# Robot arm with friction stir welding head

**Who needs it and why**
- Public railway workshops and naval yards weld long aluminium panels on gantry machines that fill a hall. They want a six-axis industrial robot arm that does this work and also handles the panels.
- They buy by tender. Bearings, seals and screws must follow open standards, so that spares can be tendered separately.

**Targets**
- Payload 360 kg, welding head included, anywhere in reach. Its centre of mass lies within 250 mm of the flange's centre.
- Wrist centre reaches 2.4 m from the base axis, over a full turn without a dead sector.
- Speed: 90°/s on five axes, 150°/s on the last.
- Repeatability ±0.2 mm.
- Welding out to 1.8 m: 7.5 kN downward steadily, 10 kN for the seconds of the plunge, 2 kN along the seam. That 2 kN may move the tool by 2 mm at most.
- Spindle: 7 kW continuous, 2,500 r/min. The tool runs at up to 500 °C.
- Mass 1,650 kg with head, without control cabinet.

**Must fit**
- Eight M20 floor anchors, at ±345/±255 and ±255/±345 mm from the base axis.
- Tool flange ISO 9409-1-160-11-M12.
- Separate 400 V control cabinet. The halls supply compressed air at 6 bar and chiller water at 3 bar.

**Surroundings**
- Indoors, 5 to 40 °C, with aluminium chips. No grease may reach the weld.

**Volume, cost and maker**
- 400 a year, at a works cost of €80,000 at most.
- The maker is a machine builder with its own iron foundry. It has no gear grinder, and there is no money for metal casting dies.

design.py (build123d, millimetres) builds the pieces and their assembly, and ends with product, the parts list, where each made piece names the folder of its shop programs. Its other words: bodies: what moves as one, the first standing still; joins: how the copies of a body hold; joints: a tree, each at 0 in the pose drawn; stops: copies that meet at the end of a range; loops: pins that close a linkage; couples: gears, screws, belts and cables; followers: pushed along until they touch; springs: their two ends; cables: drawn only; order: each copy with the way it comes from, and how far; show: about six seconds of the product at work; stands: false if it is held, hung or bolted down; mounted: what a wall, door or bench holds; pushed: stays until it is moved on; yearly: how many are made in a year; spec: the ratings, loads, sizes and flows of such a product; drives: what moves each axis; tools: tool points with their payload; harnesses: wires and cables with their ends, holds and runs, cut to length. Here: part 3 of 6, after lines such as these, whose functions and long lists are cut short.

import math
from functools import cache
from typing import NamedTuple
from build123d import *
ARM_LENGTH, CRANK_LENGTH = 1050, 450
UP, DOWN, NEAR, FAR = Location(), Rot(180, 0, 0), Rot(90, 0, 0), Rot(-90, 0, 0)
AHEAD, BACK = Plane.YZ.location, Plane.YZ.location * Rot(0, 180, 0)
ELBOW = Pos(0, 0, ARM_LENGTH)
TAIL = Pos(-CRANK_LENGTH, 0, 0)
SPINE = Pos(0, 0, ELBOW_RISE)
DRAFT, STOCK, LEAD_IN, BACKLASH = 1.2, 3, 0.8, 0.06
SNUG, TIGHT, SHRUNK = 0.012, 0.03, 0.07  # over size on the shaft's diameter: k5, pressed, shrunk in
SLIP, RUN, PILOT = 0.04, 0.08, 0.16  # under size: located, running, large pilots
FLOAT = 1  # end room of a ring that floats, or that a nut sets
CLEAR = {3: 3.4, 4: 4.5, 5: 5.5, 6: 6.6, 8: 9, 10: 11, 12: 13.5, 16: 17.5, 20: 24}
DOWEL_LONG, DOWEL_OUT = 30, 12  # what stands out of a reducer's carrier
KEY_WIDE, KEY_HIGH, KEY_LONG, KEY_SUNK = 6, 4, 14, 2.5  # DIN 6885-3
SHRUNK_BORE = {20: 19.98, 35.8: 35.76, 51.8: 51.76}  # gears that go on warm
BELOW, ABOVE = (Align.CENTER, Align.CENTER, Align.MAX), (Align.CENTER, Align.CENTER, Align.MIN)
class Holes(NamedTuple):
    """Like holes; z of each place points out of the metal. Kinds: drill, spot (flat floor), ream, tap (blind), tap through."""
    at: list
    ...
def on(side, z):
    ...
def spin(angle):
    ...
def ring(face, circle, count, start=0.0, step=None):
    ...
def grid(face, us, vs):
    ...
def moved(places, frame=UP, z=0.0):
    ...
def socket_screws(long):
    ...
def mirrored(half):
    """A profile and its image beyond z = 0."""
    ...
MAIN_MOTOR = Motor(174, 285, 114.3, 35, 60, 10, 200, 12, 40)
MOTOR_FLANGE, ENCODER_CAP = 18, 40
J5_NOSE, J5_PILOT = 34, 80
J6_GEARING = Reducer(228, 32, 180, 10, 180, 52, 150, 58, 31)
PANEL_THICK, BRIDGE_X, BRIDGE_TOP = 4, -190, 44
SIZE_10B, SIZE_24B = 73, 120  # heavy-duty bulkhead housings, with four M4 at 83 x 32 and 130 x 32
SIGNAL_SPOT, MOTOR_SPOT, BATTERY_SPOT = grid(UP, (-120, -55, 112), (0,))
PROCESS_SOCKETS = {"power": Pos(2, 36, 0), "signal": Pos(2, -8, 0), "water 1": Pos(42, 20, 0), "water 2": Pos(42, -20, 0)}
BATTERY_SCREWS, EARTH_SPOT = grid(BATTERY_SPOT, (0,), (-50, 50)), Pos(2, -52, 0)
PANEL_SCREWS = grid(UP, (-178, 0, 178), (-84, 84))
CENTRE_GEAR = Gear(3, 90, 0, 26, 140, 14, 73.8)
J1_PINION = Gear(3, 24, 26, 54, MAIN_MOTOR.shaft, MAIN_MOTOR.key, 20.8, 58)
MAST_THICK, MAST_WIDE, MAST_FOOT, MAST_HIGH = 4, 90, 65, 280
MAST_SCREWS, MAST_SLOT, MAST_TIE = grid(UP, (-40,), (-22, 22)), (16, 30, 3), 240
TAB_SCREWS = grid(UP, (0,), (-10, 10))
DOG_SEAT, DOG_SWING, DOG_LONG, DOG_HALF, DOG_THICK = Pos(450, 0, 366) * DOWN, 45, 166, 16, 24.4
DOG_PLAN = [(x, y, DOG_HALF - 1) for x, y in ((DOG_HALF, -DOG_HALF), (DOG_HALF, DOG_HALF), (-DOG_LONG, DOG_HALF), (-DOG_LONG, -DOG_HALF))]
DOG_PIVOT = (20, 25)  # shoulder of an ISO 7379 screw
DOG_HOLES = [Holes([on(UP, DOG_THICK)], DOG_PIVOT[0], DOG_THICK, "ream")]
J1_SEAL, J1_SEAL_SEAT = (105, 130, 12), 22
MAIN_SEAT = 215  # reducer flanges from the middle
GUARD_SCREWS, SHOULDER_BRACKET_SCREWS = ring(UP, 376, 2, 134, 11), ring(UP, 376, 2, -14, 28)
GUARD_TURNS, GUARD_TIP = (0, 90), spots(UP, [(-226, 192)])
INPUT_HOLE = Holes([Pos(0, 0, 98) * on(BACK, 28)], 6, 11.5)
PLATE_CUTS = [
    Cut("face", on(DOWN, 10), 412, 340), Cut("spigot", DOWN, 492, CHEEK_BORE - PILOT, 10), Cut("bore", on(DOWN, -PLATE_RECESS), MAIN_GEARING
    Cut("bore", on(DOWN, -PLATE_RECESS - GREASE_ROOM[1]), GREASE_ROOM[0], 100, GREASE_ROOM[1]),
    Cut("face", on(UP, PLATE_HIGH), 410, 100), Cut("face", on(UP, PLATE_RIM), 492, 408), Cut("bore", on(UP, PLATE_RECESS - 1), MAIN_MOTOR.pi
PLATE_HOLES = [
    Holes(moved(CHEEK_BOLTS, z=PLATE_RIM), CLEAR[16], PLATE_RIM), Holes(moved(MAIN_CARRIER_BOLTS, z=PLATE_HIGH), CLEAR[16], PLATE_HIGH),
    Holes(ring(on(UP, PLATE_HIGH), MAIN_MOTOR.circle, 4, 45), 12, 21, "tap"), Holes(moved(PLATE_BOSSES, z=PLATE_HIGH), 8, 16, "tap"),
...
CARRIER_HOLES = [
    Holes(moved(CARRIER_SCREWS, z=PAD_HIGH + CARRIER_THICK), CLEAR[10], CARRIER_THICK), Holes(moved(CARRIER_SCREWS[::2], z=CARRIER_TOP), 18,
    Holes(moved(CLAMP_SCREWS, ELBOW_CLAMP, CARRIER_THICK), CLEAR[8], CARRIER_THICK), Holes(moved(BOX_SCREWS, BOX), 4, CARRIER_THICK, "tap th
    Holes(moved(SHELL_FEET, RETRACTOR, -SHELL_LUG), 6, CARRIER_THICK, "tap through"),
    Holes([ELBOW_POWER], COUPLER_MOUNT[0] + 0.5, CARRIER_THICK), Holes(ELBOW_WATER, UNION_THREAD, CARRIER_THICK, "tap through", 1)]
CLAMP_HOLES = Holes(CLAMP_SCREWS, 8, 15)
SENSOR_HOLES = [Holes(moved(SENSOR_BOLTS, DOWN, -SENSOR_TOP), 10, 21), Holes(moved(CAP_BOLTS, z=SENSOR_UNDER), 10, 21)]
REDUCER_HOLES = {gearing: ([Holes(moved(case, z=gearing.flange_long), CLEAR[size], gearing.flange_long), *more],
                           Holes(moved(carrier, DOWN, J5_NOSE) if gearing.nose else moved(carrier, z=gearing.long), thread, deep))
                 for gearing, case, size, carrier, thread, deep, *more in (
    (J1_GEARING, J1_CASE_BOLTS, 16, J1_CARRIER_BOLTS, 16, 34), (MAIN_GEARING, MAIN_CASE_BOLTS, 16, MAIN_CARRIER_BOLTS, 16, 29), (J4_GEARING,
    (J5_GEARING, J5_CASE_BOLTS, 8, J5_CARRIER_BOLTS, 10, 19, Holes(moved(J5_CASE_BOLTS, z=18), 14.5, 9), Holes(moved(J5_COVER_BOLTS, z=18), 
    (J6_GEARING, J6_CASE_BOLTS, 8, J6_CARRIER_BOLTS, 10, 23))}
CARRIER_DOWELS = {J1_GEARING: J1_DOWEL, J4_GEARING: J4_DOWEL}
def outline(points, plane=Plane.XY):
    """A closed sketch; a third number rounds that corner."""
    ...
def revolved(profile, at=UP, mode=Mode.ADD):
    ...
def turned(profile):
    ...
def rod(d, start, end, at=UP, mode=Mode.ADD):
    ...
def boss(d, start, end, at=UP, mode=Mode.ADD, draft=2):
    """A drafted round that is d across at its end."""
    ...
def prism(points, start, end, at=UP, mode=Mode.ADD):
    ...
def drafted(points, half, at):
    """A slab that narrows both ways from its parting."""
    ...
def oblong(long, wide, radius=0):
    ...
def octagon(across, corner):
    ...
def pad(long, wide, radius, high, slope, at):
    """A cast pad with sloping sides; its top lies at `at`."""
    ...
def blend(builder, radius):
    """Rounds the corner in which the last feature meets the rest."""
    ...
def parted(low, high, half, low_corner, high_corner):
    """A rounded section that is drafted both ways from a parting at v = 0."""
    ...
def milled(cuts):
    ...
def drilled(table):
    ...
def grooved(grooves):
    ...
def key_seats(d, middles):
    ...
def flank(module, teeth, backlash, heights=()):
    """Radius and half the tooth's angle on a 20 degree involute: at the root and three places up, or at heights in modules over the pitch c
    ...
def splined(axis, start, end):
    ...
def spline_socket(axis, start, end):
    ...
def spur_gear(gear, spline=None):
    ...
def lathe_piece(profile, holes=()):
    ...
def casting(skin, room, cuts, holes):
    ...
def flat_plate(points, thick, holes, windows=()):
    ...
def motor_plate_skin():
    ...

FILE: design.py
@cache
def make_motor_plate():
    return casting(motor_plate_skin(), None, PLATE_CUTS, PLATE_HOLES)


def back_section(ridge, radius, far, ahead=0, inside=0):
    return [(BACK_ROOT[0] + ahead, BACK_ROOT[1]), (ahead - ridge, 4, radius - inside), (far[0] + ahead, far[1])]


def back_wall():
    sections = [outline(back_section(*row) + back_section(*row, BACK_WALL, 12)[::-1], Plane.XY.offset(z)) for z, *row in BACK_ROWS]
    with BuildPart() as wall:
        loft(sections, ruled=True)
        prism(BACK_MOUTH, 0, 260, BACK, Mode.SUBTRACT)
        rod(90, 0, 260, HAND_HOLE, Mode.SUBTRACT)
    return wall.part


def arm_frames(front):
    sections = [outline([*back_section(*row, ahead=3), (0, row[-1][1] + 4), (front, row[-1][1] + 4), (front, BACK_ROOT[1])], Plane.XY.offset(z)) for z, *row in BACK_ROWS]
    with BuildPart() as box:
        loft(sections, ruled=True)
    with BuildPart() as frames:
        for z, rod_way, cable_way in ARM_FRAMES:
            prism(oblong(500, 400), z, z + FRAME_THICK)
            prism(oblong(*rod_way), z, z + FRAME_THICK, mode=Mode.SUBTRACT)
            prism(oblong(*cable_way), z, z + FRAME_THICK, CABLE_WAY, Mode.SUBTRACT)
        add(box.part, mode=Mode.INTERSECT)
    return frames.part


def corner_web():
    with BuildPart() as web:
        for z, flank, belly in WEB_ROWS:
            with BuildSketch(Plane.XY.offset(z)):
                SlotCenterPoint((Vector(flank) + Vector(belly)) / 2, flank, WEB_THICK)
        loft(ruled=True)
        mirror(about=Plane.XZ)
    return web.part


def lower_arm_skin():
    with BuildPart() as skin:
        prism(ARM_SIDE, 0, 200, NEAR)
        draft(skin.faces().filter_by(Axis.Y, reverse=True), Plane.XZ, DRAFT)
        mirror(about=Plane.XZ)
        prism(ARM_FRONT, -300, 300, AHEAD, Mode.INTERSECT)
        flanks = [face for face in skin.faces() if abs(face.normal_at().Y) > 0.8]
        rims = [edge for face in flanks for edge in face.edges()]
        fillet([edge for edge in rims if rims.count(edge) == 1], 12)
        revolved([(0, 160), (FOOT_FLANGE_R + 1, 160), (FOOT_FLANGE_R, MAIN_SEAT + STOCK), (164, MAIN_SEAT + STOCK), (162, MAIN_SEAT - 16), (0, MAIN_SEAT - 16)], NEAR)
        for side in (NEAR, FAR):
            boss(2 * BOSS_R, ARM_HALF - 16, BOSS_OUT + STOCK, ELBOW * side, draft=DRAFT)
            for at in ring(ELBOW * side, 154, 4, 45):
                boss(22, 0, BOSS_OUT + STOCK, at, draft=DRAFT)
        for at in ARM_KNOBS:
            boss(28, 0, ARM_HALF + 3, at * NEAR, draft=DRAFT)
        add([back_wall(), arm_frames(front=100)])
        for k, at in enumerate(ARM_BOSSES):
            boss(34, -24, STOCK if k < len(ARM_BRACKET_SCREWS) else 0, at, draft=8)
            blend(skin, 5)
        prism(oblong(16, 44, 3), -20, 0, TAB_SEATS[1])
        # A pad on the belly and a lug at the foot for optional stops, and two casting datums
        loft([outline(oblong(wide, high, 6), Plane(on(AHEAD, x) * Pos(-8, z, 0))) for x, z, wide, high in ((184, 160, 116, 160), (220, 192, 92, 46))])
        blend(skin, 10)
        prism([(170, 20), (238, 28, 5), (240, 44, 5), (206, 100, 20), (170, 170)], 130, 178, NEAR)
        for y in (-125, 125):
            pad(26, 8, 3, 18, 9, on(AHEAD, 211) * Pos(y, 598, 0))
            blend(skin, 3)
    return skin.part


def lower_arm_room():
    with BuildPart() as room:
        prism(ARM_ROOM_SIDE, -200, 200, NEAR)
        prism(ARM_ROOM_FRONT, -300, 300, AHEAD, Mode.INTERSECT)
        prism(ARM_NOTCH, -280, 220, AHEAD)
        for s in (1, -1):
            prism([(x, s * y, *radius) for x, y, *radius in BEAD_PLAN], *BEAD_SPAN, mode=Mode.SUBTRACT)
        add([back_wall(), arm_frames(front=240), corner_web()], mode=Mode.SUBTRACT)
        prism([(-8, -22, 3), (24, -22), (24, 30), (-8, 30)], -20, 0, TAB_SEATS[0], Mode.SUBTRACT)
        prism([(-180, 140), (8, 140), (-86, 345), (-180, 345)], -LEVER_OUT - 4, 3 - LEVER_IN, NEAR)  # room for the crank
        rod(138, 0, LEG_OUT + 40, FAR)
        revolved(mirrored([(47, ELBOW_SEAT + STOCK), (59.5, ELBOW_SEAT + STOCK), (59.5, BOSS_OUT + STOCK), (58, BOSS_OUT + 40), (0, BOSS_OUT + 40)]), ELBOW * FAR)
    return room.part


def make_lower_arm():
    return casting(lower_arm_skin(), lower_arm_room(), ARM_CUTS, ARM_CLAMPING + ARM_HOLES)


def crank_skin():
    with BuildPart() as skin:
        revolved([(0, LEG_OUT - 29), (56, LEG_OUT - 29), (57, LEVER_IN - 1), (104, LEVER_IN, 6), (106, 183, 20), (FOOT_FLANGE_R, 185, 3), (FOOT_FLANGE_R, MAIN_SEAT + STOCK), (0, MAIN_SEAT + STOCK)], FAR)
        drafted([(0, -78), (0, 78), (-CRANK_LENGTH - LEVER_R, LEVER_R - 2, 56), (-CRANK_LENGTH - LEVER_R, 2 - LEVER_R, 56)], (LEVER_OUT - LEVER_IN) / 2 - 1, CRANK_PARTING)
        blend(skin, 4)
        boss(PIN_BOSS, LEVER_OUT - STOCK, LEVER_OUT + STOCK, TAIL * FAR)
        boss(PIN_BOSS, -LEVER_IN - STOCK, STOCK - PIN_BOSS_IN, TAIL * NEAR, draft=8)
    return skin.part


def crank_room():
    with BuildPart() as room:
        revolved([(0, 80), (30, 80, 15), (40, 106), (72, 106, 20), (76, 270), (0, 270)], FAR)
        rod(PIN_D - 2 * STOCK, LEVER_IN - 35, LEVER_OUT + 35, TAIL * FAR)
    return room.part


def make_crank():
    return casting(crank_skin(), crank_room(), CRANK_CUTS, CRANK_CLAMPING + CRANK_HOLES)


def link_skin():
    with BuildPart() as skin:
        loft([outline(parted(-half, half, 25, 7, 7), Plane(Pos(0, LINK_MID, z))) for z, half in LINK_ROWS], ruled=True)
        for end in (UP, ELBOW):
            revolved([(0, EYE_IN - STOCK), (EYE_R, EYE_IN - STOCK, 5), (EYE_R + 1, LINK_MID), (EYE_R, EYE_OUT + STOCK, 5), (0, EYE_OUT + STOCK)], end * FAR)
            blend(skin, 4)
            revolved([(0, EYE_IN - STOCK), (41.5, EYE_IN - STOCK), (40, LINK_MID), (41.5, EYE_OUT + STOCK), (0, EYE_OUT + STOCK)], end * FAR, Mode.SUBTRACT)
    return skin.part


def make_link():
    return casting(link_skin(), None, LINK_CUTS, LINK_HOLES)


def balancer_case_skin():
    with BuildPart() as skin:
        revolved([(0, 58), (CASE_R, 58, 36), (CASE_R, CASE_LONG + STOCK), (0, CASE_LONG + STOCK)])
        drafted([(-62, 80), (-62, -62, 61), (62, -62, 61), (62, 80)], EYE_HALF, NEAR)
    return skin.part


def balancer_case_room():
    with BuildPart() as room:
        revolved([(0, 78), (74, 78, 22), (74, CASE_LONG + 160), (0, CASE_LONG + 160)])
        rod(84, -60, 60, NEAR)
    return room.part


def make_balancer_case():
    with BuildPart() as case:
        add(casting(balancer_case_skin(), balancer_case_room(), CASE_CUTS, CASE_HOLES))
        revolved([(0, 0), *CASE_MOUTH, (0, CASE_MOUTH[-1][1])], on(UP, CASE_LONG), Mode.SUBTRACT)
    return case.part


def gearbox_outline():
    return GEARBOX_SIDE + [(-u, v, r) for u, v, r in reversed(GEARBOX_SIDE)]


def forearm_skin():
    with BuildPart() as skin:
        prism(gearbox_outline(), -GEARBOX_BACK - STOCK, -62, SPINE * AHEAD)
        fillet(skin.edges().group_by(Axis.X)[-1], 16)
        loft([outline(parted(*row), Plane((x, 0, 0), (0, 0, 1), (1, 0, 0))) for x, *row in CASING_ROWS])
        revolved([(0, 200), (TUBE_R, 200), (TUBE_R, 795, 70), (147, 850, 14), (147, J4_SEAT + STOCK), (0, J4_SEAT + STOCK)], SPINE * AHEAD * spin(45))
        for u, v in MOTOR_SPOTS.values():
            revolved([(0, -80), (42, -80), (40, -44, 10), (0, -44)], SPINE * AHEAD * Pos(u, v, 0))
        prism([(-140, 130), (-140, -50, 20), (-40, -76, 60), (52, -76, 70), (92, 40, 60), (150, 130)], -LEVER_OUT, LEVER_OUT, NEAR)
        rod(132, -EAR_OUT - 2, EAR_OUT + 2, FAR)
        prism(LEVER_SIDE, 0, -LEVER_OUT, NEAR)
        boss(PIN_BOSS, LEVER_OUT - STOCK, LEVER_OUT + STOCK, TAIL * FAR)
        prism([(-384, -50), (-364, -90), (-336, -90), (-316, -50)], -LEVER_OUT, 0, NEAR)  # a lug for the vise
        for x in TOP_PADS:
            pad(32, 112, 15, 44, 6, Pos(x, 0, PAD_HIGH))
            blend(skin, 6)
        for x, z in ((-18, 338), (47, 322)):
            pad(26, 150, 12, 50, 6, Pos(x, 0, z))
            blend(skin, 6)
        pad(84, 34, 12, 24, 6, SIDE_PAD)
        blend(skin, 6)
        prism([(800, 130), (812, 44, 6), (J4_SEAT + STOCK, 44), (J4_SEAT + STOCK, 130)], -22, 22, NEAR)
    return skin.part


def lever_haunch():
    with BuildPart() as haunch:
        prism(HAUNCH_PLAN, -56, 78)
        prism(BALANCER_ROOM, -500, 0, BALANCER_NEAREST * AHEAD, Mode.SUBTRACT)
    return haunch.part


def forearm_room():
    with BuildPart() as room:
        revolved([(0, -200), (100, -200), (100, -76, 3), (41, -76), (41, -50), (86, -50, 15), (86, 100, 200), (TUBE_R - 13, 240, 200), (TUBE_R - 13, 810, 60), (106, 850, 8), (106, J4_SEAT - 14), (108, J4_SEAT - 12), (108, J4_SEAT + 90), (0, J4_SEAT + 90)], SPINE * AHEAD)
        for u, v in MOTOR_SPOTS.values():
            rod(109, -200, -76, SPINE * AHEAD * Pos(u, v, 0))
        prism([(-138, 40, 10), (-138, 104, 14), (-60, 138), (60, 138), (138, 104, 14), (138, 40, 10)], -200, -78, SPINE * AHEAD)
        loft([outline(parted(*row), Plane((x, 0, 0), (0, 0, 1), (1, 0, 0))) for x, *row in CASING_ROOM], ruled=True)
        prism([(-540, -110), (200, -110), (200, 66), (60, 76), (-540, 76)], -EAR_IN, EAR_IN, NEAR)
        boss(PIN_BOSS, -EAR_IN, STOCK - PIN_BOSS_IN, TAIL * NEAR, Mode.SUBTRACT, draft=8)
        add(lever_haunch(), mode=Mode.SUBTRACT)
        rod(EAR_BORES[1] - 2 * STOCK, -160, 160, FAR)
        rod(PIN_D - 2 * STOCK, 0, 160, TAIL * FAR)
    return room.part


def make_forearm():
    return casting(forearm_skin(), forearm_room(), FOREARM_CUTS, FOREARM_CLAMPING + FOREARM_HOLES)


def gearbox_cover_skin():
    with BuildPart() as skin:
        extrude(outline(gearbox_outline(), Plane.XY.offset(-STOCK)), GEARBOX_COVER + 2 * STOCK, taper=2)
        for u, v in MOTOR_SPOTS.values():
            boss(102, -GEARBOX_COVER - STOCK, STOCK, Pos(u, v, 0) * DOWN, Mode.SUBTRACT)
    return skin.part


def make_gearbox_cover():
    return casting(gearbox_cover_skin(), None, COVER_CUTS, COVER_HOLES)


def wrist_housing_skin():
    front = WRIST_FLANGE - WRIST_BACK
    with BuildPart() as skin:
        revolved([(0, -WRIST_BACK - STOCK), (125, -WRIST_BACK - STOCK), (125, front - 12, 5), (110, front, 5), (77, front, 8), (59, -165, 80), (59, -60), (0, -60)], AHEAD)
        for s in (1, -1):  # flats that let the hand swing back
            prism([(-212, s * 90), (-200, s * NECK_FLAT, 10), (-50, s * NECK_FLAT), (-50, s * 90)], -70, 70, NEAR, Mode.SUBTRACT)
        revolved([(0, -DRUM_FAR - STOCK), (DRUM_R - 3, -DRUM_FAR - STOCK, 12), (DRUM_R, 45, 20), (122, 60, 10), (122, DRUM_NEAR + STOCK), (0, DRUM_NEAR + STOCK)], NEAR)
        pad(26, 88, 4, 16, 2, WRIST_PAD)
    return skin.part


def wrist_housing_room():
    with BuildPart() as room:
        revolved([(0, -100), (92, -100), (92, -24), (95, -20), (95, 140), (0, 140)], NEAR)
        revolved([(0, 340), (62, 340), (62, NECK_SEAT - 2), (57, NECK_SEAT - 2), (55, NECK_SEAT + STOCK), (39, NECK_SEAT + STOCK), (39, 170), (44, 165), (44, 104, 4), (36, 102), (36, 56), (0, 56)], BACK)
    return room.part

def make_wrist_housing():
    return casting(wrist_housing_skin(), wrist_housing_room(), WRIST_CUTS, [*WRIST_HOLES, J4_COUNTERBORES])


def j5_cover_skin():
    with BuildPart() as skin:
        revolved([(0, -STOCK), (122, -STOCK), (121, J5_COVER_RIM, 10), (104, J5_COVER_HIGH, 8), (0, J5_COVER_HIGH)])
        loft([outline([(96, -half), (tip, 0, 4), (96, half)], Plane(on(spin(250), z))) for z, tip, half in ((-STOCK, 138, 30), (J5_COVER_HIGH - 2, 128, 24))])  # pointer for zeroing
    return skin.part


def j5_cover_room():
    with BuildPart() as room:
        revolved([(0, 45), (24, 45), (28, 49), (92.5, 49, 4), (94, -STOCK), (92, -40), (0, -40)])
    return room.part


def make_j5_cover():
    return casting(j5_cover_skin(), j5_cover_room(), J5_COVER_CUTS, J5_COVER_HOLES)


def foot_lobe():
    return [(-84, -60), (-72, -UPRIGHT_OUT + 2, 16), (72, -UPRIGHT_OUT + 2, 16), (84, -60)]


def j6_housing_skin():
    with BuildPart() as skin:
        revolved([(0, 128), (78, 128, 20), (FOOT_R, 154, 4), (FOOT_R, FOOT_UNDER + STOCK), (0, FOOT_UNDER + STOCK)], DOWN)
        prism(foot_lobe(), 132, FOOT_UNDER + STOCK, DOWN)
        prism(oblong(2 * UPRIGHT_R - 10, UPRIGHT_OUT - UPRIGHT_IN - 4, 14), 0, 140, Pos(0, (UPRIGHT_IN + UPRIGHT_OUT) / 2 - 1, 0) * DOWN)
        revolved([(0, SUPPORT_AT - STOCK), (78, SUPPORT_AT - STOCK), (78, SUPPORT_END - STOCK), (83, SUPPORT_END - STOCK), (83, 94, 6), (UPRIGHT_R, 104, 6), (UPRIGHT_R, UPRIGHT_OUT + STOCK),
                  (0, UPRIGHT_OUT + STOCK)], FAR)
        prism([(-68, -20), (68, -20), (88, -150), (-88, -150)], -UPRIGHT_IN - 15, -UPRIGHT_IN - 2, NEAR)  # ribs
    return skin.part


def j6_housing_room():
    with BuildPart() as room:
        rod(UPRIGHT_BORE - 2 * STOCK, 10, 180, FAR)
        rod(CROWN_ROOM[0] - 2 * STOCK, 10, CROWN_ROOM[1] - STOCK, FAR)
        revolved([(0, 20), (29.5, 20), (29.5, 80, 8), (18.5, 80), (18.5, 146), (29.5, 146), (29.5, 180), (0, 180)], COUNTER * DOWN)
        rod(160, 146, 180, DOWN)
        prism(oblong(170, 230), FOOT_UNDER + STOCK, 215, DOWN * Pos(0, -25, 0))
    return room.part


def make_j6_housing():
    return casting(j6_housing_skin(), j6_housing_room(), HAND_CUTS, HAND_HOLES + HAND_PORTS)


def shell_skin(lower):
    with BuildPart() as skin:
        revolved([(0, SHELL_BACK), (SHELL_R, SHELL_BACK, 58), *SHELL_BEAD, (SHELL_R, SHELL_FRONT, 8), (0, SHELL_FRONT)], AHEAD * spin(-90))
        pad(SHELL_FRONT - SHELL_BACK - 90, 2 * SHELL_R + 8, 20, 9 + STOCK, 1, Pos((SHELL_BACK + SHELL_FRONT) / 2 + 15, 0, 9))
        pad(30, 36, 6, 26 + STOCK, 3, Pos(SHELL_BACK, 0, 26))
        for at in SHELL_SCREWS:
            pad(36, 14, 6, 14 + STOCK, 1, on(at, 14))
        for x in SHELL_LUGS + ((SHELL_FEET[0].position.X,) if lower else ()):
            pad(62, 64, 6, 34, 5, Pos(x, 0, SHELL_LUG))
        pad(620, 14, 6, 12, 3, Pos(180, 0, SHELL_R + 4))
        split(bisect_by=Plane.XY.offset(-STOCK))
    return skin.part


def shell_room(lower):
    bore, stop = SHELL_R - SHELL_WALL, SLIDER_AT + 40 + SLIDER_STROKE
    with BuildPart() as room:
        revolved([(0, SHELL_BACK + SHELL_WALL), (bore, SHELL_BACK + SHELL_WALL, 53), (bore, SLIDER_AT - 8), (SHELL_THROAT, SLIDER_AT - 8), (SHELL_THROAT, SLIDER_AT), (bore, SLIDER_AT),
                  (bore, stop), (54, stop), (54, stop + 8), (bore, stop + 8), (bore, SHELL_FRONT - 12), (SHELL_THROAT, SHELL_FRONT - 12), (SHELL_THROAT, SHELL_FRONT),
                  (SHELL_R, SHELL_FRONT), (SHELL_R, SHELL_FRONT + 40), (0, SHELL_FRONT + 40)], AHEAD * spin(-90))
        if lower:  # the cables' way in
            pad(270, 60, 25, 50, 2, Pos(-70, 0, 80))
    return room.part


def make_upper_shell():
    return casting(shell_skin(lower=False), shell_room(lower=False), SHELL_CUTS, UPPER_SHELL_HOLES)


def make_lower_shell():
    return casting(shell_skin(lower=True), shell_room(lower=True), SHELL_CUTS, LOWER_SHELL_HOLES)


# ================================================================ turned, ground and hobbed pieces
def make_cable_tube():
    return lathe_piece(CABLE_TUBE)


def make_elbow_shaft():
    return lathe_piece(ELBOW_SHAFT)


def make_elbow_cap():
    return lathe_piece(ELBOW_CAP, ELBOW_CAP_HOLES)


def make_link_pin():
    return lathe_piece(LINK_PIN, LINK_PIN_HOLES)


def make_pin_plate():
    return lathe_piece(PIN_PLATE, PIN_PLATE_HOLES)


def make_link_cap():
    return lathe_piece(LINK_CAP, LINK_CAP_HOLES)


def make_balancer_head():
    return lathe_piece(BALANCER_HEAD, BALANCER_HEAD_HOLES)


def make_balancer_rod():
    return lathe_piece(BALANCER_ROD, BALANCER_ROD_HOLES)


def make_balancer_piston():
    return lathe_piece(PISTON)


def make_balancer_pin():
    return lathe_piece(BALANCER_PIN, BALANCER_PIN_HOLES)


def make_eye_spacer():
    return bush(*EYE_SPACER)


def make_stop_post():
    return lathe_piece(STOP_POST, STOP_POST_HOLES)


def make_j4_seal_plate():
    return lathe_piece(SEAL_PLATE)


def make_pinion_cartridge():
    return lathe_piece(CARTRIDGE, CARTRIDGE_HOLES)


def make_j5_shaft():
    with BuildPart() as shaft:
        turned(J5_SHAFT)
        with BuildSketch(Plane.XY.offset(HEX_SPAN[0])):
            Circle(HUB_HEX)
            RegularPolygon((HUB_HEX + TIGHT) / 2, 6, major_radius=False, mode=Mode.SUBTRACT)
        extrude(amount=HEX_SPAN[1] - HEX_SPAN[0], mode=Mode.SUBTRACT)
        drilled(J5_SHAFT_HOLES)
    return shaft.part


def make_j5_hub():
    with BuildPart() as hub:
        turned(J5_HUB)
        with BuildSketch(Plane.XY.offset(HEX_SPAN[0])):
            RegularPolygon(HUB_HEX / 2, 6, major_radius=False)
        extrude(amount=HUB_NUT_SEAT - HEX_SPAN[0], mode=Mode.SUBTRACT)
        drilled(J5_HUB_HOLES)
    return hub.part


def make_j6_sleeve():
    return lathe_piece(J6_SLEEVE)


def make_countershaft():
    with BuildPart() as shaft:
        turned(COUNTERSHAFT)
        key_seats(20, COUNTER_KEYS)
    return shaft.part


def shaft_splines(axis):
    """From and to of a drive shaft's splines: J4 and J5 have one at each end, J6 has a socket in front."""
    *_, start, end = DRIVE_SHAFTS[axis]
    return [*([(start, WHEEL_PLANES[axis] + WHEEL_SPLINES[axis][1])] if axis in WHEEL_SPLINES else []), (end - SPLINE_LONG, end)]


def reliefs(axis):
    (_, rear), (front, _) = shaft_splines(axis)
    return rear + RELIEF_PAST, front - RELIEF_PAST


def tube_seat(axis):
    """Diameter, from and to of the ground land that centres the wheel."""
    return TUBE_SEATS[axis] + SNUG, reliefs(axis)[0], WHEEL_PLANES[axis] + WHEEL_LONG[axis]


def round_grooves(axis):
    """The two reliefs, and a third beyond the front end, which leaves a lead-in of 1 on the teeth."""
    return *reliefs(axis), DRIVE_SHAFTS[axis][-1] + NOSE_PAST


def splined_tube(axis):
    outside, bore, start, end = DRIVE_SHAFTS[axis]
    with BuildPart() as tube:
        rod(*tube_seat(axis))
        rod(2 * SPLINE_TIP[axis], start, end)
        if axis in GUIDE_JOURNALS:
            rod(outside, tube_seat(axis)[2], GUIDE_AT)
            rod(*GUIDE_JOURNALS[axis])
            rod(*BUSH_SEAT, mode=Mode.SUBTRACT)
        else:
            rod(outside, tube_seat(axis)[2], reliefs(axis)[1])
        rod(bore, start, end, mode=Mode.SUBTRACT)
        with Locations(*[(0, 0, z) for z in round_grooves(axis)]):
            Torus(outside / 2 - RELIEF_DEEP + RELIEF_R, RELIEF_R, mode=Mode.SUBTRACT)
        for span in zip((start, end), reliefs(axis)):
            splined(axis, *span)
    return tube.part


def make_j4_tube():
    return splined_tube(4)


def make_j5_tube():
    return splined_tube(5)


def make_j6_shaft():
    outside, bore, start, end = DRIVE_SHAFTS[6]
    with BuildPart() as shaft:
        rod(outside, J6_JOURNAL[2], GUIDE_JOURNALS[6][1])
        rod(*GUIDE_JOURNALS[6])
        rod(*J6_JOURNAL)
        rod(bore, start, end, mode=Mode.SUBTRACT)
        spline_socket(6, *shaft_splines(6)[0])
        key_seats(CORE_BEARING[0], WHEEL_KEYS)
    return shaft.part


def make_centre_gear():
    return spur_gear(CENTRE_GEAR)


def make_j1_pinion():
    return spur_gear(J1_PINION)


def make_j4_pinion():
    return spur_gear(WRIST_PINIONS[4])


def make_j5_pinion():
    return spur_gear(WRIST_PINIONS[5])


def make_j6_pinion():
    return spur_gear(WRIST_PINIONS[6])


def make_j4_wheel():
    return spur_gear(WRIST_WHEELS[4], spline=4)


def make_j5_wheel():
    return spur_gear(WRIST_WHEELS[5], spline=5)


def make_j6_wheel():
    return spur_gear(WRIST_WHEELS[6])


def make_final_gear():
    return spur_gear(J6_WHEEL)


def make_final_pinion():
    return spur_gear(J6_PINION)


def make_tool_flange():
    return lathe_piece(TOOL_FLANGE, TOOL_FLANGE_HOLES)


def make_adapter():
    return lathe_piece(ADAPTER, ADAPTER_HOLES)


def make_spindle_cap():
    with BuildPart() as cap:
        turned(SPINDLE_CAP)
        milled(SPINDLE_CAP_CUTS)
        drilled(SPINDLE_CAP_HOLES)
    return cap.part


def make_spindle_lid():
    return lathe_piece(SPINDLE_LID, SPINDLE_LID_HOLES)


def make_spindle_housing():
    return lathe_piece(SPINDLE_HOUSING, SPINDLE_HOUSING_HOLES)


def make_nose_cap():
    return lathe_piece(NOSE_CAP, NOSE_CAP_HOLES)


def make_bearing_retainer():
    return lathe_piece(BEARING_RETAINER, BEARING_RETAINER_HOLES)


def make_bearing_liner():
    return lathe_piece(BEARING_LINER)


def make_cooling_jacket():
    with BuildPart() as jacket:
        turned(COOLING_JACKET)
        grooved(JACKET_GROOVES)
        drilled(COOLING_JACKET_HOLES)
    return jacket.part


def make_spindle_shaft():
    return lathe_piece(SPINDLE_SHAFT, SPINDLE_SHAFT_HOLES)


def make_tool_holder():
    with BuildPart() as holder:
        turned(TOOL_HOLDER)
        grooved(HOLDER_GROOVES)
        milled(TOOL_HOLDER_CUTS)
        drilled(TOOL_HOLDER_HOLES)
    return holder.part


def make_stirring_tool():
    shoulder, root = TIP - PIN_LONG, PIN_ROOT + FLUTE_OUT
    with BuildPart() as tool:
        turned(STIRRING_TOOL)
        milled(STIRRING_TOOL_CUTS)
        for at in ring(UP, 0, FLUTES):
            with BuildSketch(Plane(on(at, shoulder - SCROLL_DEEP))):
                with BuildLine(mode=Mode.PRIVATE) as scroll:
                    RadiusArc((root, 0), SCROLL_END, -SCROLL_R)
                SlotArc(scroll.edge(), FLUTE_D)
            extrude(amount=PIN_LONG, mode=Mode.SUBTRACT)
            with BuildSketch(Plane(at * Pos(PIN_END + FLUTE_OUT, 0, TIP)), Plane(at * Pos(root - SCROLL_DEEP * (PIN_ROOT - PIN_END) / PIN_LONG, 0, shoulder))):
                Circle(FLUTE_D / 2)
            loft(mode=Mode.SUBTRACT)
    return tool.part


def make_clamp_disc():
    return lathe_piece(CLAMP_DISC, CLAMP_DISC_HOLES)


def make_slider():
    return lathe_piece(SLIDER)


def make_tool_arm():
    return bush(TOOL_ARM_D - 2 * TOOL_ARM_WALL, TOOL_ARM_D - RUN, TOOL_ARM_LONG)


def coil(spring, fitted):
    return bush(spring[0] - 2 * spring[1], spring[0], fitted)


def make_outer_spring():
    return coil(OUTER_SPRING, SPRING_FITTED)


def make_inner_spring():
    return coil(INNER_SPRING, SPRING_FITTED)

def make_retractor_spring():
    return coil(RETRACTOR_SPRING, RETRACTOR_FITTED)


# ================================================================ milled pieces
def make_clevis():
    with BuildPart() as clevis:
        prism(CLEVIS_SIDE, -CLEVIS_WIDE / 2, CLEVIS_WIDE / 2, NEAR)
        milled(CLEVIS_CUTS)
        drilled(CLEVIS_HOLES)
    return clevis.part


def make_stop_dog():
    with BuildPart() as dog:
        prism(DOG_PLAN, 0, DOG_THICK)
        drilled(DOG_HOLES)
    return dog.part


def make_manifold():
    with BuildPart() as manifold:
        prism(oblong(*MANIFOLD_SIZE[:2], 2), 0, MANIFOLD_SIZE[2])
        drilled(MANIFOLD_HOLES)
    return manifold.part


def make_arm_block():
    with BuildPart() as block:
        prism(ARM_BLOCK_PLAN, 0, ARM_BLOCK_HIGH)
        drilled(ARM_BLOCK_HOLES)
    return block.part


def make_amplifier_box():
    with BuildPart() as box:
        prism(oblong(*BOX_SIZE[:2], 4), 0, BOX_SIZE[2])
        prism(oblong(*BOX_POCKET), BOX_FLOOR, BOX_SIZE[2], mode=Mode.SUBTRACT)
        drilled(BOX_HOLES)
    return box.part


# ================================================================ sheet pieces: outline, thickness, holes, windows
def plates():
    guard = [(-214, 221, 4), (-245, 191, 4), (-199, 133, 8), (-226, 78, 4), (-157, 70, 4), (-92, 147, 4)]
    x, (u, v) = SHOULDER_CLAMP_X, ARM_CLAMP_AT
    arm = [(u - 54, v + 22, 5), (u - 54, v - 22, 5), (-108, v - 22, 4), (-94, 700, 5), (-14, 698, 8), (-2, 648, 8), (43, 648, 8), (43, 742, 5), (-76, 742, 4), (-80, v + 22, 5)]
    lobe = [(-FOOT_R, FOOT_R, 115), (-FOOT_R, -44, 100), (-68, 2 - UPRIGHT_OUT, 20), (68, 2 - UPRIGHT_OUT, 20), (FOOT_R, -44, 100), (FOOT_R, FOOT_R, 115)]
    panel_sockets, user_sockets = [(SIGNAL_SPOT, SIZE_10B), (MOTOR_SPOT, SIZE_24B)], [(at, SIZE_10B) for at in USER_SOCKETS]
    fixings = lambda sockets: [at for socket, long in sockets for at in moved(socket_screws(long), socket)]
    windows = lambda sockets: [(at, oblong(36, long - 7, 3)) for at, long in sockets]
    return {
        "connector panel": (oblong(376, 186, 8), PANEL_THICK,
                            [(PANEL_SCREWS, CLEAR[6]), (fixings(panel_sockets) + BATTERY_SCREWS, 4), ([EARTH_SPOT], 6), *(([at], d) for at, d in zip(PROCESS_SOCKETS.values(), (20, 12, UNION_THREAD, UNION_THREAD)))],
                            [*windows(panel_sockets), (BATTERY_SPOT, oblong(81, 81, 6))]),
        "cable guard": (guard, 3, [(GUARD_SCREWS, CLEAR[8]), (GUARD_TIP, 6)], []),
        "cable tab": ([(9, -22, 4), (9, 22, 4), (-48, 22, 4), (-48, -22, 4)], 3, [(TAB_SCREWS, CLEAR[6])], [(Pos(-16, 0, 0), oblong(5, 16, 2))]),
        "shoulder bracket": ([(168, -58, 6), (196, -58, 6), (210, -24, 10), (x + 52, -20, 6), (x + 52, 20, 6), (210, 24, 10), (196, 58, 6), (168, 58, 6)], BRACKET_THICK,
                             [(SHOULDER_BRACKET_SCREWS + grid(UP, (x - 36, x + 36), (0,)), CLEAR[8])], []),
        "arm bracket": (arm, BRACKET_THICK, [(ARM_BRACKET_SCREWS, CLEAR[12]), (grid(UP, (u - 36, u + 36), (v,)), CLEAR[8])], []),
        "socket plate": ([(-100, -50, 4), (-100, 80, 4), (-250, 80, 6), (-300, 114, 6), (-452, 114, 4), (-452, -54, 4)], SOCKET_PLATE_THICK,
                         [(PLATE_SCREWS, CLEAR[6]), (fixings(user_sockets), 4), (grid(UP, (-330,), (-40, 100)), CLEAR[8])],
                         [*windows(user_sockets), *((at, oblong(16, 5, 2)) for at in grid(UP, (-275,), (40, 72)))]),
        "gear plate": (lobe, GEAR_PLATE, [(J6_CASE_BOLTS + GEAR_PLATE_SCREWS, CLEAR[8]), ([UP], J6_GEARING.spigot)], []),
        "amplifier lid": (oblong(*BOX_SIZE[:2], 4), 2, [(LID_SCREWS, CLEAR[3])], [])}


def make_connector_panel():
    return flat_plate(*plates()["connector panel"])


def make_cable_guard():
    return flat_plate(*plates()["cable guard"])


def make_cable_tab():
    return flat_plate(*plates()["cable tab"])


def make_shoulder_bracket():
    return flat_plate(*plates()["shoulder bracket"])


def make_arm_bracket():
    return flat_plate(*plates()["arm bracket"])


def make_socket_plate():
    return flat_plate(*plates()["socket plate"])


def make_gear_plate():
    with BuildPart() as plate:
        add(flat_plate(*plates()["gear plate"]))
        milled(GEAR_PLATE_CUTS)
        drilled(GEAR_PLATE_HOLES)
    return plate.part


def make_amplifier_lid():
    return flat_plate(*plates()["amplifier lid"])


def make_amplifier_board():
    return flat_plate(oblong(*BOARD_SIZE[:2]), BOARD_SIZE[2], [(BOARD_SCREWS, 3.2)])


def make_cable_mast():
    t = MAST_THICK
    with BuildPart() as mast:
        prism([(-MAST_FOOT, 0), (0, 0, 2 * t), (0, MAST_HIGH), (-t, MAST_HIGH), (-t, t, t), (-MAST_FOOT, t)], -MAST_WIDE / 2, MAST_WIDE / 2, NEAR)
        prism(oblong(*MAST_SLOT), -t, 0, Pos(0, 0, MAST_TIE) * AHEAD, Mode.SUBTRACT)
        drilled([Holes(moved(MAST_SCREWS, z=t), CLEAR[8], t)])
    return mast.part


def make_carrier_bracket():
    t, r, web, (toe, edge), under, top = CARRIER_THICK, CARRIER_BEND, CARRIER_WEB, CARRIER_EDGES, PAD_HIGH, CARRIER_TOP
    with BuildPart() as bracket:
        prism([(toe, under), (toe, under + t), (web + t, under + t, r), (web + t, top - t, r), (edge, top - t), (edge, top), (web, top, r + t), (web, under, r + t)], *CARRIER_SPAN, AHEAD)
        prism(CARRIER_TONGUE, -web - t, -web, NEAR)
        drilled(CARRIER_HOLES)
    return bracket.part


# ================================================================ bought parts
@cache
def screw(size, long, standard="ISO4762"):
    head, socket = {3: (5.5, 2.5), 4: (7, 3), 5: (8.5, 4), 6: (10, 5), 8: (13, 6), 10: (16, 8), 12: (18, 10), 16: (24, 14), 20: (30, 17)}[size]
    top, crown = {"ISO4762": (size, [(head / 2, 0), (head / 2, size, size / 10)]), "ISO7380": (0.55 * size, [(0.875 * size, 0), (0.875 * size, 0.15 * size), (size / 2, 0.55 * size)]), "ISO4026": (0, [])}[standard]
    with BuildPart() as part:
        turned([(0, -long), (size / 2, -long, min(0.6, size / 8)), (size / 2, 0), *crown, (0, top)])
        with BuildSketch(Plane.XY.offset(top)):
            RegularPolygon(socket / 2 if standard == "ISO4762" else 0.3 * size, 6, major_radius=False)
        extrude(amount=-0.4 * size, mode=Mode.SUBTRACT)
    return part.part


@cache
def bush(bore, outside, long):
    with BuildPart() as part:
        rod(outside, 0, long)
        rod(bore, 0, long, mode=Mode.SUBTRACT)
    return part.part


def pressed_bush(bore, outside, long, greased=False):
    """As sold: the bore is over size by what pressing in takes from it. A groove and a cross hole lead grease in from outside."""
    with BuildPart() as part:
        add(bush(bore + SHRUNK, outside + SHRUNK, long))
        if greased:
            revolved([(outside / 2 - 1, -3), (outside, -3), (outside, 3), (outside / 2 - 1, 3)], on(UP, long / 2), Mode.SUBTRACT)
            rod(4, -outside, outside, on(UP, long / 2) * AHEAD, Mode.SUBTRACT)
    return part.part


def dowel(d, long):
    return lathe_piece([(0, 0), (d / 2, 0, d / 10), (d / 2, long, d / 10), (0, long)])


def o_ring(bore, cord):
    with BuildPart() as part:
        Torus((bore + cord) / 2, cord / 2)
    return part.part


def jacket_ring(bore_r):
    return o_ring(2 * bore_r - RING_GROOVE[1] - JACKET_CORD, JACKET_CORD)


def circlip():
    with BuildPart() as clip:
        add(bush(36.5, CIRCLIP_GROOVE[0], 1.75))
        prism(oblong(12, 12), 0, 2, Pos(20, 0, 0), Mode.SUBTRACT)
    return clip.part


def grease_nipple():
    with BuildPart() as nipple:
        turned([(1, -5), (3, -5), (3, 3), (2, 4), (2, 5.5), (3.2, 7), (2, 10), (1, 10)])
        add(hex_nut(4, 7, 3))
    return nipple.part


def shoulder_screw():
    r, long = (DOG_PIVOT[0] - RUN) / 2, DOG_PIVOT[1]
    with BuildPart() as part:
        turned([(0, -22), (8, -22, 0.6), (8, 0), (r, 0), (r, long), (15, long), (15, long + 14, 1), (0, long + 14)])
        with BuildSketch(Plane.XY.offset(long + 14)):
            RegularPolygon(5, 6, major_radius=False)
        extrude(amount=-8, mode=Mode.SUBTRACT)
    return part.part


def hex_nut(thread, across, high):
    with BuildPart() as nut:
        with BuildSketch():
            RegularPolygon(across / 2, 6, major_radius=False)
            Circle(thread / 2, mode=Mode.SUBTRACT)
        extrude(amount=high)
    return nut.part


@cache
def inner_ring(bore, outside, wide):
    """With its rolling elements."""
    r, t = bore / 2, (outside - bore) / 2
    return lathe_piece([(r, 0), (r + 0.28 * t, 0), (r + 0.28 * t, 0.2 * wide), (r + 0.82 * t, 0.3 * wide), (r + 0.82 * t, 0.7 * wide), (r + 0.28 * t, 0.8 * wide), (r + 0.28 * t, wide), (r, wide)])


@cache
def outer_ring(bore, outside, wide):
    r, t = outside / 2, (outside - bore) / 2
    lip, race = r - 0.28 * t, r - 0.18 * t + 0.03
    return lathe_piece([(lip, 0), (r, 0, 0.3), (r, wide, 0.3), (lip, wide), (lip, 0.72 * wide), (race, 0.702 * wide), (race, 0.298 * wide), (lip, 0.28 * wide)])


def lip_seal(bore, outside, wide):
    r, rim = bore / 2, outside / 2
    return lathe_piece([(r + 1, 0), (rim, 0), (rim, wide), (rim - 2, wide), (rim - 2, 2), (r + 3, 2), (r + 2, wide - 1), (r - 0.2, wide - 2)])


def lock_nut(thread, outside, high):
    with BuildPart() as nut:
        turned([(thread / 2, 0), (outside / 2, 0, 3), (outside / 2, high), (thread / 2, high)])
        with PolarLocations(outside / 2, 4):
            Box(6, 7, high, align=ABOVE, mode=Mode.SUBTRACT)
    return nut.part


def key():
    with BuildPart() as part:
        with BuildSketch():
            SlotOverall(KEY_LONG, KEY_WIDE, rotation=90)
        extrude(amount=KEY_HIGH)
    return part.part


def feather(wide, top, start, end, mode=Mode.ADD):
    """A key that comes with its shaft, or the way for one."""
    prism([(top - 7, -wide / 2), (top, -wide / 2), (top, wide / 2), (top - 7, wide / 2)], start, end, mode=mode)


def power_socket(motor):
    return Pos(0, 0, 52 - motor.length) * on(NEAR, motor.square / 2 + 18)


def encoder_socket(motor):
    return Pos(0, 0, -motor.length - 18) * on(NEAR, motor.square / 2 - 6)


@cache
def motor_housing(motor):
    end, room = 13 - motor.length, 0.86 * motor.square
    with BuildPart() as housing:
        prism(oblong(motor.square, motor.square), -MOTOR_FLANGE, 0)
        rod(motor.circle + 2.2 * motor.bolt, -MOTOR_FLANGE, 0, mode=Mode.INTERSECT)
        prism(octagon(motor.square, 0.29 * motor.square), end, -MOTOR_FLANGE)
        turned([(0, 0), ((motor.pilot - SLIP) / 2, 0), ((motor.pilot - SLIP) / 2, 5, 0.8), (0, 5)])
        prism(oblong(motor.socket + 14, motor.socket + 14, 4), -20, -13, power_socket(motor))
        rod(motor.socket + 4, -14, 0, power_socket(motor))
        rod(room, end, -24, mode=Mode.SUBTRACT)
        rod(room, end + 44, end + 60)
        rod(motor.shaft + 30, end, -4, mode=Mode.SUBTRACT)
        rod(motor.shaft + 0.2, -4, 5, mode=Mode.SUBTRACT)
        drilled([Holes(ring(UP, motor.circle, 4, 45), CLEAR[motor.bolt], MOTOR_FLANGE)])
    return housing.part


@cache
def motor_rotor(motor):
    with BuildPart() as rotor:
        turned([(0, -motor.length - 20), (6, -motor.length - 20), (6, 15 - motor.length), (motor.shaft / 2, 15 - motor.length), (motor.shaft / 2, motor.shaft_long, 1), (0, motor.shaft_long)])
        rod(0.52 * motor.square, 88 - motor.length, -40)
        feather(motor.key, motor.shaft / 2 + 3, 12, motor.shaft_long - 3)
    return rotor.part


@cache
def motor_cap(motor):
    with BuildPart() as cap:
        prism(octagon(motor.square, 0.29 * motor.square), -13, 0)
        prism(oblong(88, 88, 8), 0, 12)
        loft([outline(octagon(across, 20), Plane.XY.offset(z)) for z, across in ((12, 86), (ENCODER_CAP, 80))])
        prism([(-34, 40), (34, 40), (34, motor.square / 2 - 6), (-34, motor.square / 2 - 6)], 0, 34)
        rod(64, -13, 30, mode=Mode.SUBTRACT)
        drilled([Holes(ring(UP, 0.96 * motor.square, 4, 22.5), 8, 3), Holes(grid(on(UP, 12), (-37, 37), (-37, 37)), 6, 3)])
    return cap.part


def motor_parts(motor):
    """Each part of a servo motor, with its places along the shaft."""
    room, end = 0.86 * motor.square, 13 - motor.length
    return {"housing": (motor_housing(motor), [UP]), "rotor": (motor_rotor(motor), [UP]), "cap": (motor_cap(motor), [on(DOWN, motor.length)]),
            "stator": (bush(0.52 * motor.square + 1.5, room, motor.length - 108), [on(DOWN, 30)]), "brake": (bush(motor.shaft + 0.5, room, 36), [on(UP, end + 8)]),
            "encoder": (bush(12.5, 64, 28), [on(DOWN, motor.length - 2)]), "bearing": (bush(motor.shaft + 0.06, motor.shaft + 30, 16), [on(DOWN, 4), on(UP, end + 44)])}


@cache
def reducer_parts(gearing):
    """Case with its ring pins, carrier with posts and crankshafts, two cycloid discs, two main bearings and the O-ring."""
    back, r, hole = -gearing.spigot_long, gearing.carrier / 2, gearing.bore / 2
    span, web = gearing.case_long - back, r - hole
    low, high, ball, pin = back + 0.3 * span, back + 0.68 * span, 0.055 * span, 0.022 * r
    races = [on(UP, back + share * span) for share in (0.21, 0.84)]
    posts, cranks = ring(UP, r + hole, 3), ring(UP, r + hole, 3, 60)
    case_holes, carrier_holes = REDUCER_HOLES[gearing]
    with BuildPart() as case:
        seat = (gearing.spigot - PILOT) / 2
        turned([(r + 0.5, back), (seat, back, 0.8), (seat, -6), (seat - 2.4, -6), (seat - 2.4, -2), (seat, -2), (seat, 0), (gearing.flange / 2, 0), (gearing.flange / 2, gearing.flange_long, 1),
                (gearing.case / 2, gearing.flange_long), (gearing.case / 2, gearing.case_long, 1), (r + 0.5, gearing.case_long)])
        with Locations(*ring(on(UP, low + 1), 2 * r + 2, 30)):
            Cylinder(pin, high - low - 2, align=ABOVE)
        with Locations(*races):
            Torus(r, ball, mode=Mode.SUBTRACT)
        if gearing.closed:
            rod(2 * r + 4, back, back + 2)
        drilled(case_holes)
    with BuildPart() as carrier:
        turned([(hole, back + 3), (r - PILOT / 2, back + 3), (r - PILOT / 2, low), (hole, low)])
        for at, d in [*((at, 0.5 * web) for at in posts), *((at, 0.34 * web) for at in cranks)]:
            rod(d, low, high, at)
        turned([(hole, high), (r - PILOT / 2, high), (r - PILOT / 2, gearing.long, 0.8), (hole, gearing.long)])
        with Locations(*races):
            Torus(r, ball, mode=Mode.SUBTRACT)
        if gearing.nose:
            nose, pilot = gearing.nose / 2, J5_PILOT / 2
            turned([(hole, 5 - J5_NOSE), (pilot, 5 - J5_NOSE), (pilot, -J5_NOSE, 0.8), (nose, -J5_NOSE), (nose, back - 1.3), (nose - 2, back - 1.3), (nose - 2, back + 3), (hole, back + 3)])
        drilled([carrier_holes])
        if gearing in CARRIER_DOWELS:
            drilled([Holes(moved(CARRIER_DOWELS[gearing], z=gearing.long), 10, DOWEL_LONG - DOWEL_OUT)])
    with BuildPart() as disc:
        thick = (high - low) / 2
        rod(2 * (r - pin) + 1, 0.5 - thick, -0.5)
        drilled([Holes([UP], gearing.bore + 6, thick), Holes(posts, 0.62 * web, thick), Holes(cranks, 0.34 * web, thick), Holes(ring(UP, 2 * r + 2 * pin, 29), 6 * pin, thick)])
    with BuildPart() as balls:
        Torus(r, ball - 0.1)
    with BuildPart() as seal:
        Torus(gearing.spigot / 2 - 1.2, 1.5)
    return {"case": (case.part, [UP]), "carrier": (carrier.part, [UP]), "disc": (disc.part, [on(UP, high), on(UP, high - thick)]), "bearing": (balls.part, races), "O-ring": (seal.part, [on(UP, -4)])}


def j1_input():
    with BuildPart() as part:
        turned([(58, J1_SEAL_SEAT), (J1_SEAL[1] / 2, J1_SEAL_SEAT), (J1_SEAL[1] / 2, 0, 0.8),
                (70, 0), (70, 139), (76, 139), (76, 142), (70 + TIGHT / 2, 142), (70 + TIGHT / 2, 168, 1), (58, 168)])
        feather(CENTRE_GEAR.key_wide, CENTRE_GEAR.key_top - 0.3, 142, 166)
    return part.part


def main_input():
    with BuildPart() as part:
        turned([(0, -6), (28, -6, 2), (28, 110), (MAIN_MOTOR.shaft / 2, 110, 0.8), (MAIN_MOTOR.shaft / 2, 60), (0, 60)])
        feather(MAIN_MOTOR.key, J1_PINION.key_top, 60, 110, Mode.SUBTRACT)
        drilled([INPUT_HOLE])
    return part.part


def j4_input():
    """Its hardened hub runs in the seal plate's lip, and its mouth holds the J5 tube's bearing."""
    track, seat, floor = J4_SEAL[0] / 2, (GUIDE_BEARING[1] - SNUG) / 2, GUIDE_AT - J4_SEAT - FLOAT
    with BuildPart() as part:
        turned([(26.5, -J4_HUB, 1), (track, -J4_HUB, 2), (track, -10), (32, -10), (32, 18.9), (35, 18.9), (35, 55.1), (32, 55.1), (32, 85), (seat, 85, 0.6), (seat, floor),
                (21.5, floor), (21.5, SPLINE_LONG), (SPLINE_BORE[4], SPLINE_LONG - 4), (SPLINE_BORE[4], -10, 0.8), (26.5, -10)])
        spline_socket(4, -10, SPLINE_LONG - 10)
    return part.part


def j5_input():
    """A ring that runs on the carrier's nose and drives the crankshafts."""
    with BuildPart() as part:
        turned([(64.5, -64), (70 + TIGHT / 2, -64, 0.5), (70 + TIGHT / 2, -46), (76, -46), (76, -30), (78.3, -27), (78.3, -23.2), (62.1, -23.2), (62.1, -27), (64.5, -27)])
        prism(oblong(6, 20), -63, -48, Pos(70, 0, 0))
    return part.part


def j6_input():
    with BuildPart() as part:
        turned([(0, -30), ((J6_WHEEL.bore + TIGHT) / 2, -30, 0.8), ((J6_WHEEL.bore + TIGHT) / 2, -14), (15, -14), (15, 8.8), (18, 8.8), (18, 32), (15, 32), (15, 50), (0, 50)])
        feather(J6_WHEEL.key_wide, J6_WHEEL.key_top - 0.2, -28, -14)
    return part.part


def bevel_gear(pair, large, body):
    """A straight bevel gear; the tip of its pitch cone is the origin. The body's corners run from behind the teeth round to the bore."""
    module, face, teeth, mate = pair[0], pair[3], pair[1 + large], pair[2 - large]
    angle, reach = math.atan2(teeth, mate), module * math.hypot(teeth, mate) / 2
    sin, cos, toe = math.sin(angle), math.cos(angle), 1 - face / reach
    side = [(r * math.cos(a) - module * teeth / cos / 2, r * math.sin(a)) for r, a in flank(module, teeth / cos, 0.08 * module)[1:]]
    side.insert(0, (-1.7 * module, side[0][1]))
    root = (reach * sin - 1.25 * module * cos, reach * cos + 1.25 * module * sin)
    with BuildPart() as tooth:
        loft([outline([(s * u, s * v) for u, v in mirrored(side)], Plane((s * reach * sin, 0, s * reach * cos), (cos, 0, -sin), (sin, 0, cos))) for s in (toe + 0.01, 0.99)], ruled=True)
    with BuildPart() as gear:
        hub, bore = body[0][0], body[-1][0]
        turned([(bore, toe * root[1]), (toe * root[0], toe * root[1]), root, (hub, root[1] + (root[0] - hub) * sin / cos), *body])
        with PolarLocations(0, teeth):
            add(tooth.part)
    return gear.part


def j5_bevel_pinion():
    """Its hollow shank holds the bearings of the J6 pinion, and ends in a thread and the socket for the J5 tube."""
    seat, front, rear = (MIDDLE_BEARING[0] + SNUG) / 2, (CORE_BEARING[1] - SNUG) / 2, (STUB_BEARING[1] - SNUG) / 2
    near, far = PINION_BEARINGS[0] + CORE_BEARING[2], PINION_BEARINGS[1]
    with BuildPart() as pinion:
        add(bevel_gear(J5_BEVELS, False, [(26.8, CARTRIDGE_FRONT), (seat, CARTRIDGE_FRONT), (seat, CARTRIDGE_END - 2), (25, CARTRIDGE_END - 1), (25, SHANK_END, 1), (SPLINE_BORE[5], SHANK_END, 0.8),
                                          (SPLINE_BORE[5], far + 9), (rear, far + 8), (rear, far), (13.5, far), (13.5, near), (front, near)]))
        spline_socket(5, SHANK_END - SPLINE_LONG, SHANK_END)
    return pinion.part


def j6_bevel_pinion():
    front, rear, back, neck = (CORE_BEARING[0] + SNUG) / 2, (STUB_BEARING[0] + SNUG) / 2, PINION_BEARINGS[0] - BEVEL_SHIM[2], STUB_END - SPLINE_LONG
    step, nose = PINION_BEARINGS[1] - FLOAT, SPLINE_BORE[6] - 0.25
    with BuildPart() as pinion:
        add(bevel_gear(J6_BEVELS, False, [(14, back), (front, back), (front, step, 0.5), (rear, step), (rear, step + 6), (8.5, step + 7), (8.5, neck - 2), (SPLINE_TIP[6], neck - 1),
                                          (SPLINE_TIP[6], STUB_END - STAGGER, 1.5), (nose, STUB_END - STAGGER), (nose, STUB_END + STAGGER, 3), (0, STUB_END + STAGGER)]))
        splined(6, neck, STUB_END - STAGGER)
    return pinion.part


def counter_bevel_pinion():
    back = COUNTER_SEATS[0] - BEVEL_SHIM[2]
    with BuildPart() as pinion:
        add(bevel_gear(J6_BEVELS, False, [(17, back), (SHRUNK_BORE[20] / 2, back)]))
        feather(KEY_WIDE, J6_PINION.key_top, 0, back, Mode.SUBTRACT)
    return pinion.part


def j5_bevel_wheel():
    with BuildPart() as wheel:
        add(bevel_gear(J5_BEVELS, True, [(86, J5_WHEEL_BACK), (70, J5_WHEEL_BACK)]))
        feather(*J5_WHEEL_KEY, 0, J5_WHEEL_BACK, Mode.SUBTRACT)
    return wheel.part


def wheel_shim():
    with BuildPart() as shim:
        add(bush(*WHEEL_SHIM))
        feather(*J5_WHEEL_KEY, 0, WHEEL_SHIM[2], Mode.SUBTRACT)
    return shim.part


def j6_bevel_wheel():
    """Two stand back to back on a bearing each, so that their thrusts cancel; dowels pass the torque."""
    back, shoulder = COUNTER.position.Y / 2, CROWN_SEATS[0] + CROWN_BEARING[2]
    with BuildPart() as wheel:
        add(bevel_gear(J6_BEVELS, True, [(60, back), (47, back), (47, shoulder), ((CROWN_BEARING[1] - SNUG) / 2, shoulder)]))
        drilled([Holes(moved(CROWN_DOWELS, z=back), 8, 11)])
    return wheel.part


def spindle_stator():
    return lathe_piece([(r, z) for r, span in ((56, STATOR_SPAN[::-1]), (STATOR_R, STATOR_SPAN)) for z in span])


def force_sensor():
    return lathe_piece([(95, SENSOR_TOP, 0.8), (151, SENSOR_TOP, 1), (151, SENSOR_UNDER, 1), (95, SENSOR_UNDER, 0.8)], SENSOR_HOLES)


def conduit_clamp():
    with BuildPart() as clamp:
        rod(CLAMP_BORE + 12, -24, 24)
        for z in (-24, 19):
            prism([(CLAMP_FOOT, -52), (CLAMP_FOOT, 52), (20, 62, 20), (-58, 62, 30), (-72, 20), (-72, -20), (-58, -62, 30), (20, -62, 20)], z, z + 5)
        prism([(30, -48), (CLAMP_FOOT, -48), (CLAMP_FOOT, 48), (30, 48)], -20, 20)
        prism(oblong(22, 34, 2), -20, 20, Pos(-60, 0, 0))
        for y in (-58, 58):  # hinge and latch
            prism(oblong(44, 14, 4), -13, 13, Pos(-6, y, 0))
            rod(9, -26, 26, Pos(-22, y, 0))
        add(LATCH_SCREW * screw(6, 12))
        rod(CLAMP_BORE, -26, 26, mode=Mode.SUBTRACT)
        drilled([CLAMP_HOLES, Holes(grid(on(BACK, 71), (-9, 9), (0,)), 6, 6)])
    return clamp.part


def sleeve(above, below):
    """What lines a clamp; its rib sits in a groove of the conduit. Above and below are its outside beyond the clamp."""
    r, bore = CLAMP_BORE / 2, CONDUIT_D / 2 + 0.5
    outside = [(p[0], -p[1], *p[2:]) for p in reversed(below)] + [(r, -27), (r, 27)] + above
    rib = [(bore, 12), (CONDUIT_GROOVE / 2, 12), (CONDUIT_GROOVE / 2, 9), (bore, 9)]
    return lathe_piece(outside + [(above[-1][0] - 4, above[-1][1]), (bore, 15), *rib, (bore, -15), (below[-1][0] - 4, -below[-1][1])])


def end_sleeve():
    return sleeve([(52, 27), (52, 30)], [(53, 27), (53, 36), (48, 36), (48, 42), (53, 42), (53, 56)])


def lugged(shell, rows):
    """The screw lugs that join a sleeve's halves, by their distance from its axis and their height."""
    lugs = [Pos(0, s * out, z) * BACK for out, z in rows for s in (1, -1)]
    with BuildPart() as part:
        add(shell)
        for at in lugs:
            rod(15, -16, 16, at)
        drilled([Holes(moved(lugs, z=16), 8, 4)])
    return part.part


def guide_sleeve():
    return lugged(sleeve([(54, 27), (54, 42), (59, 44), (59, 64)], [(54, 27), (62, 36), (62, 52), (56, 54), (60, 60), (60, 76)]), [(63, 54), (66, -44), (64, -68)])


def ball_sleeve():
    return lugged(sleeve([(62, 27), (66, 44), (66, 62), (62, 64), (66, 68), (66, 80), (54, 98)], [(62, 27), (52, 48), (58, 52), (58, 58), (47, 58), (47, 94)]), [(65, 74)])
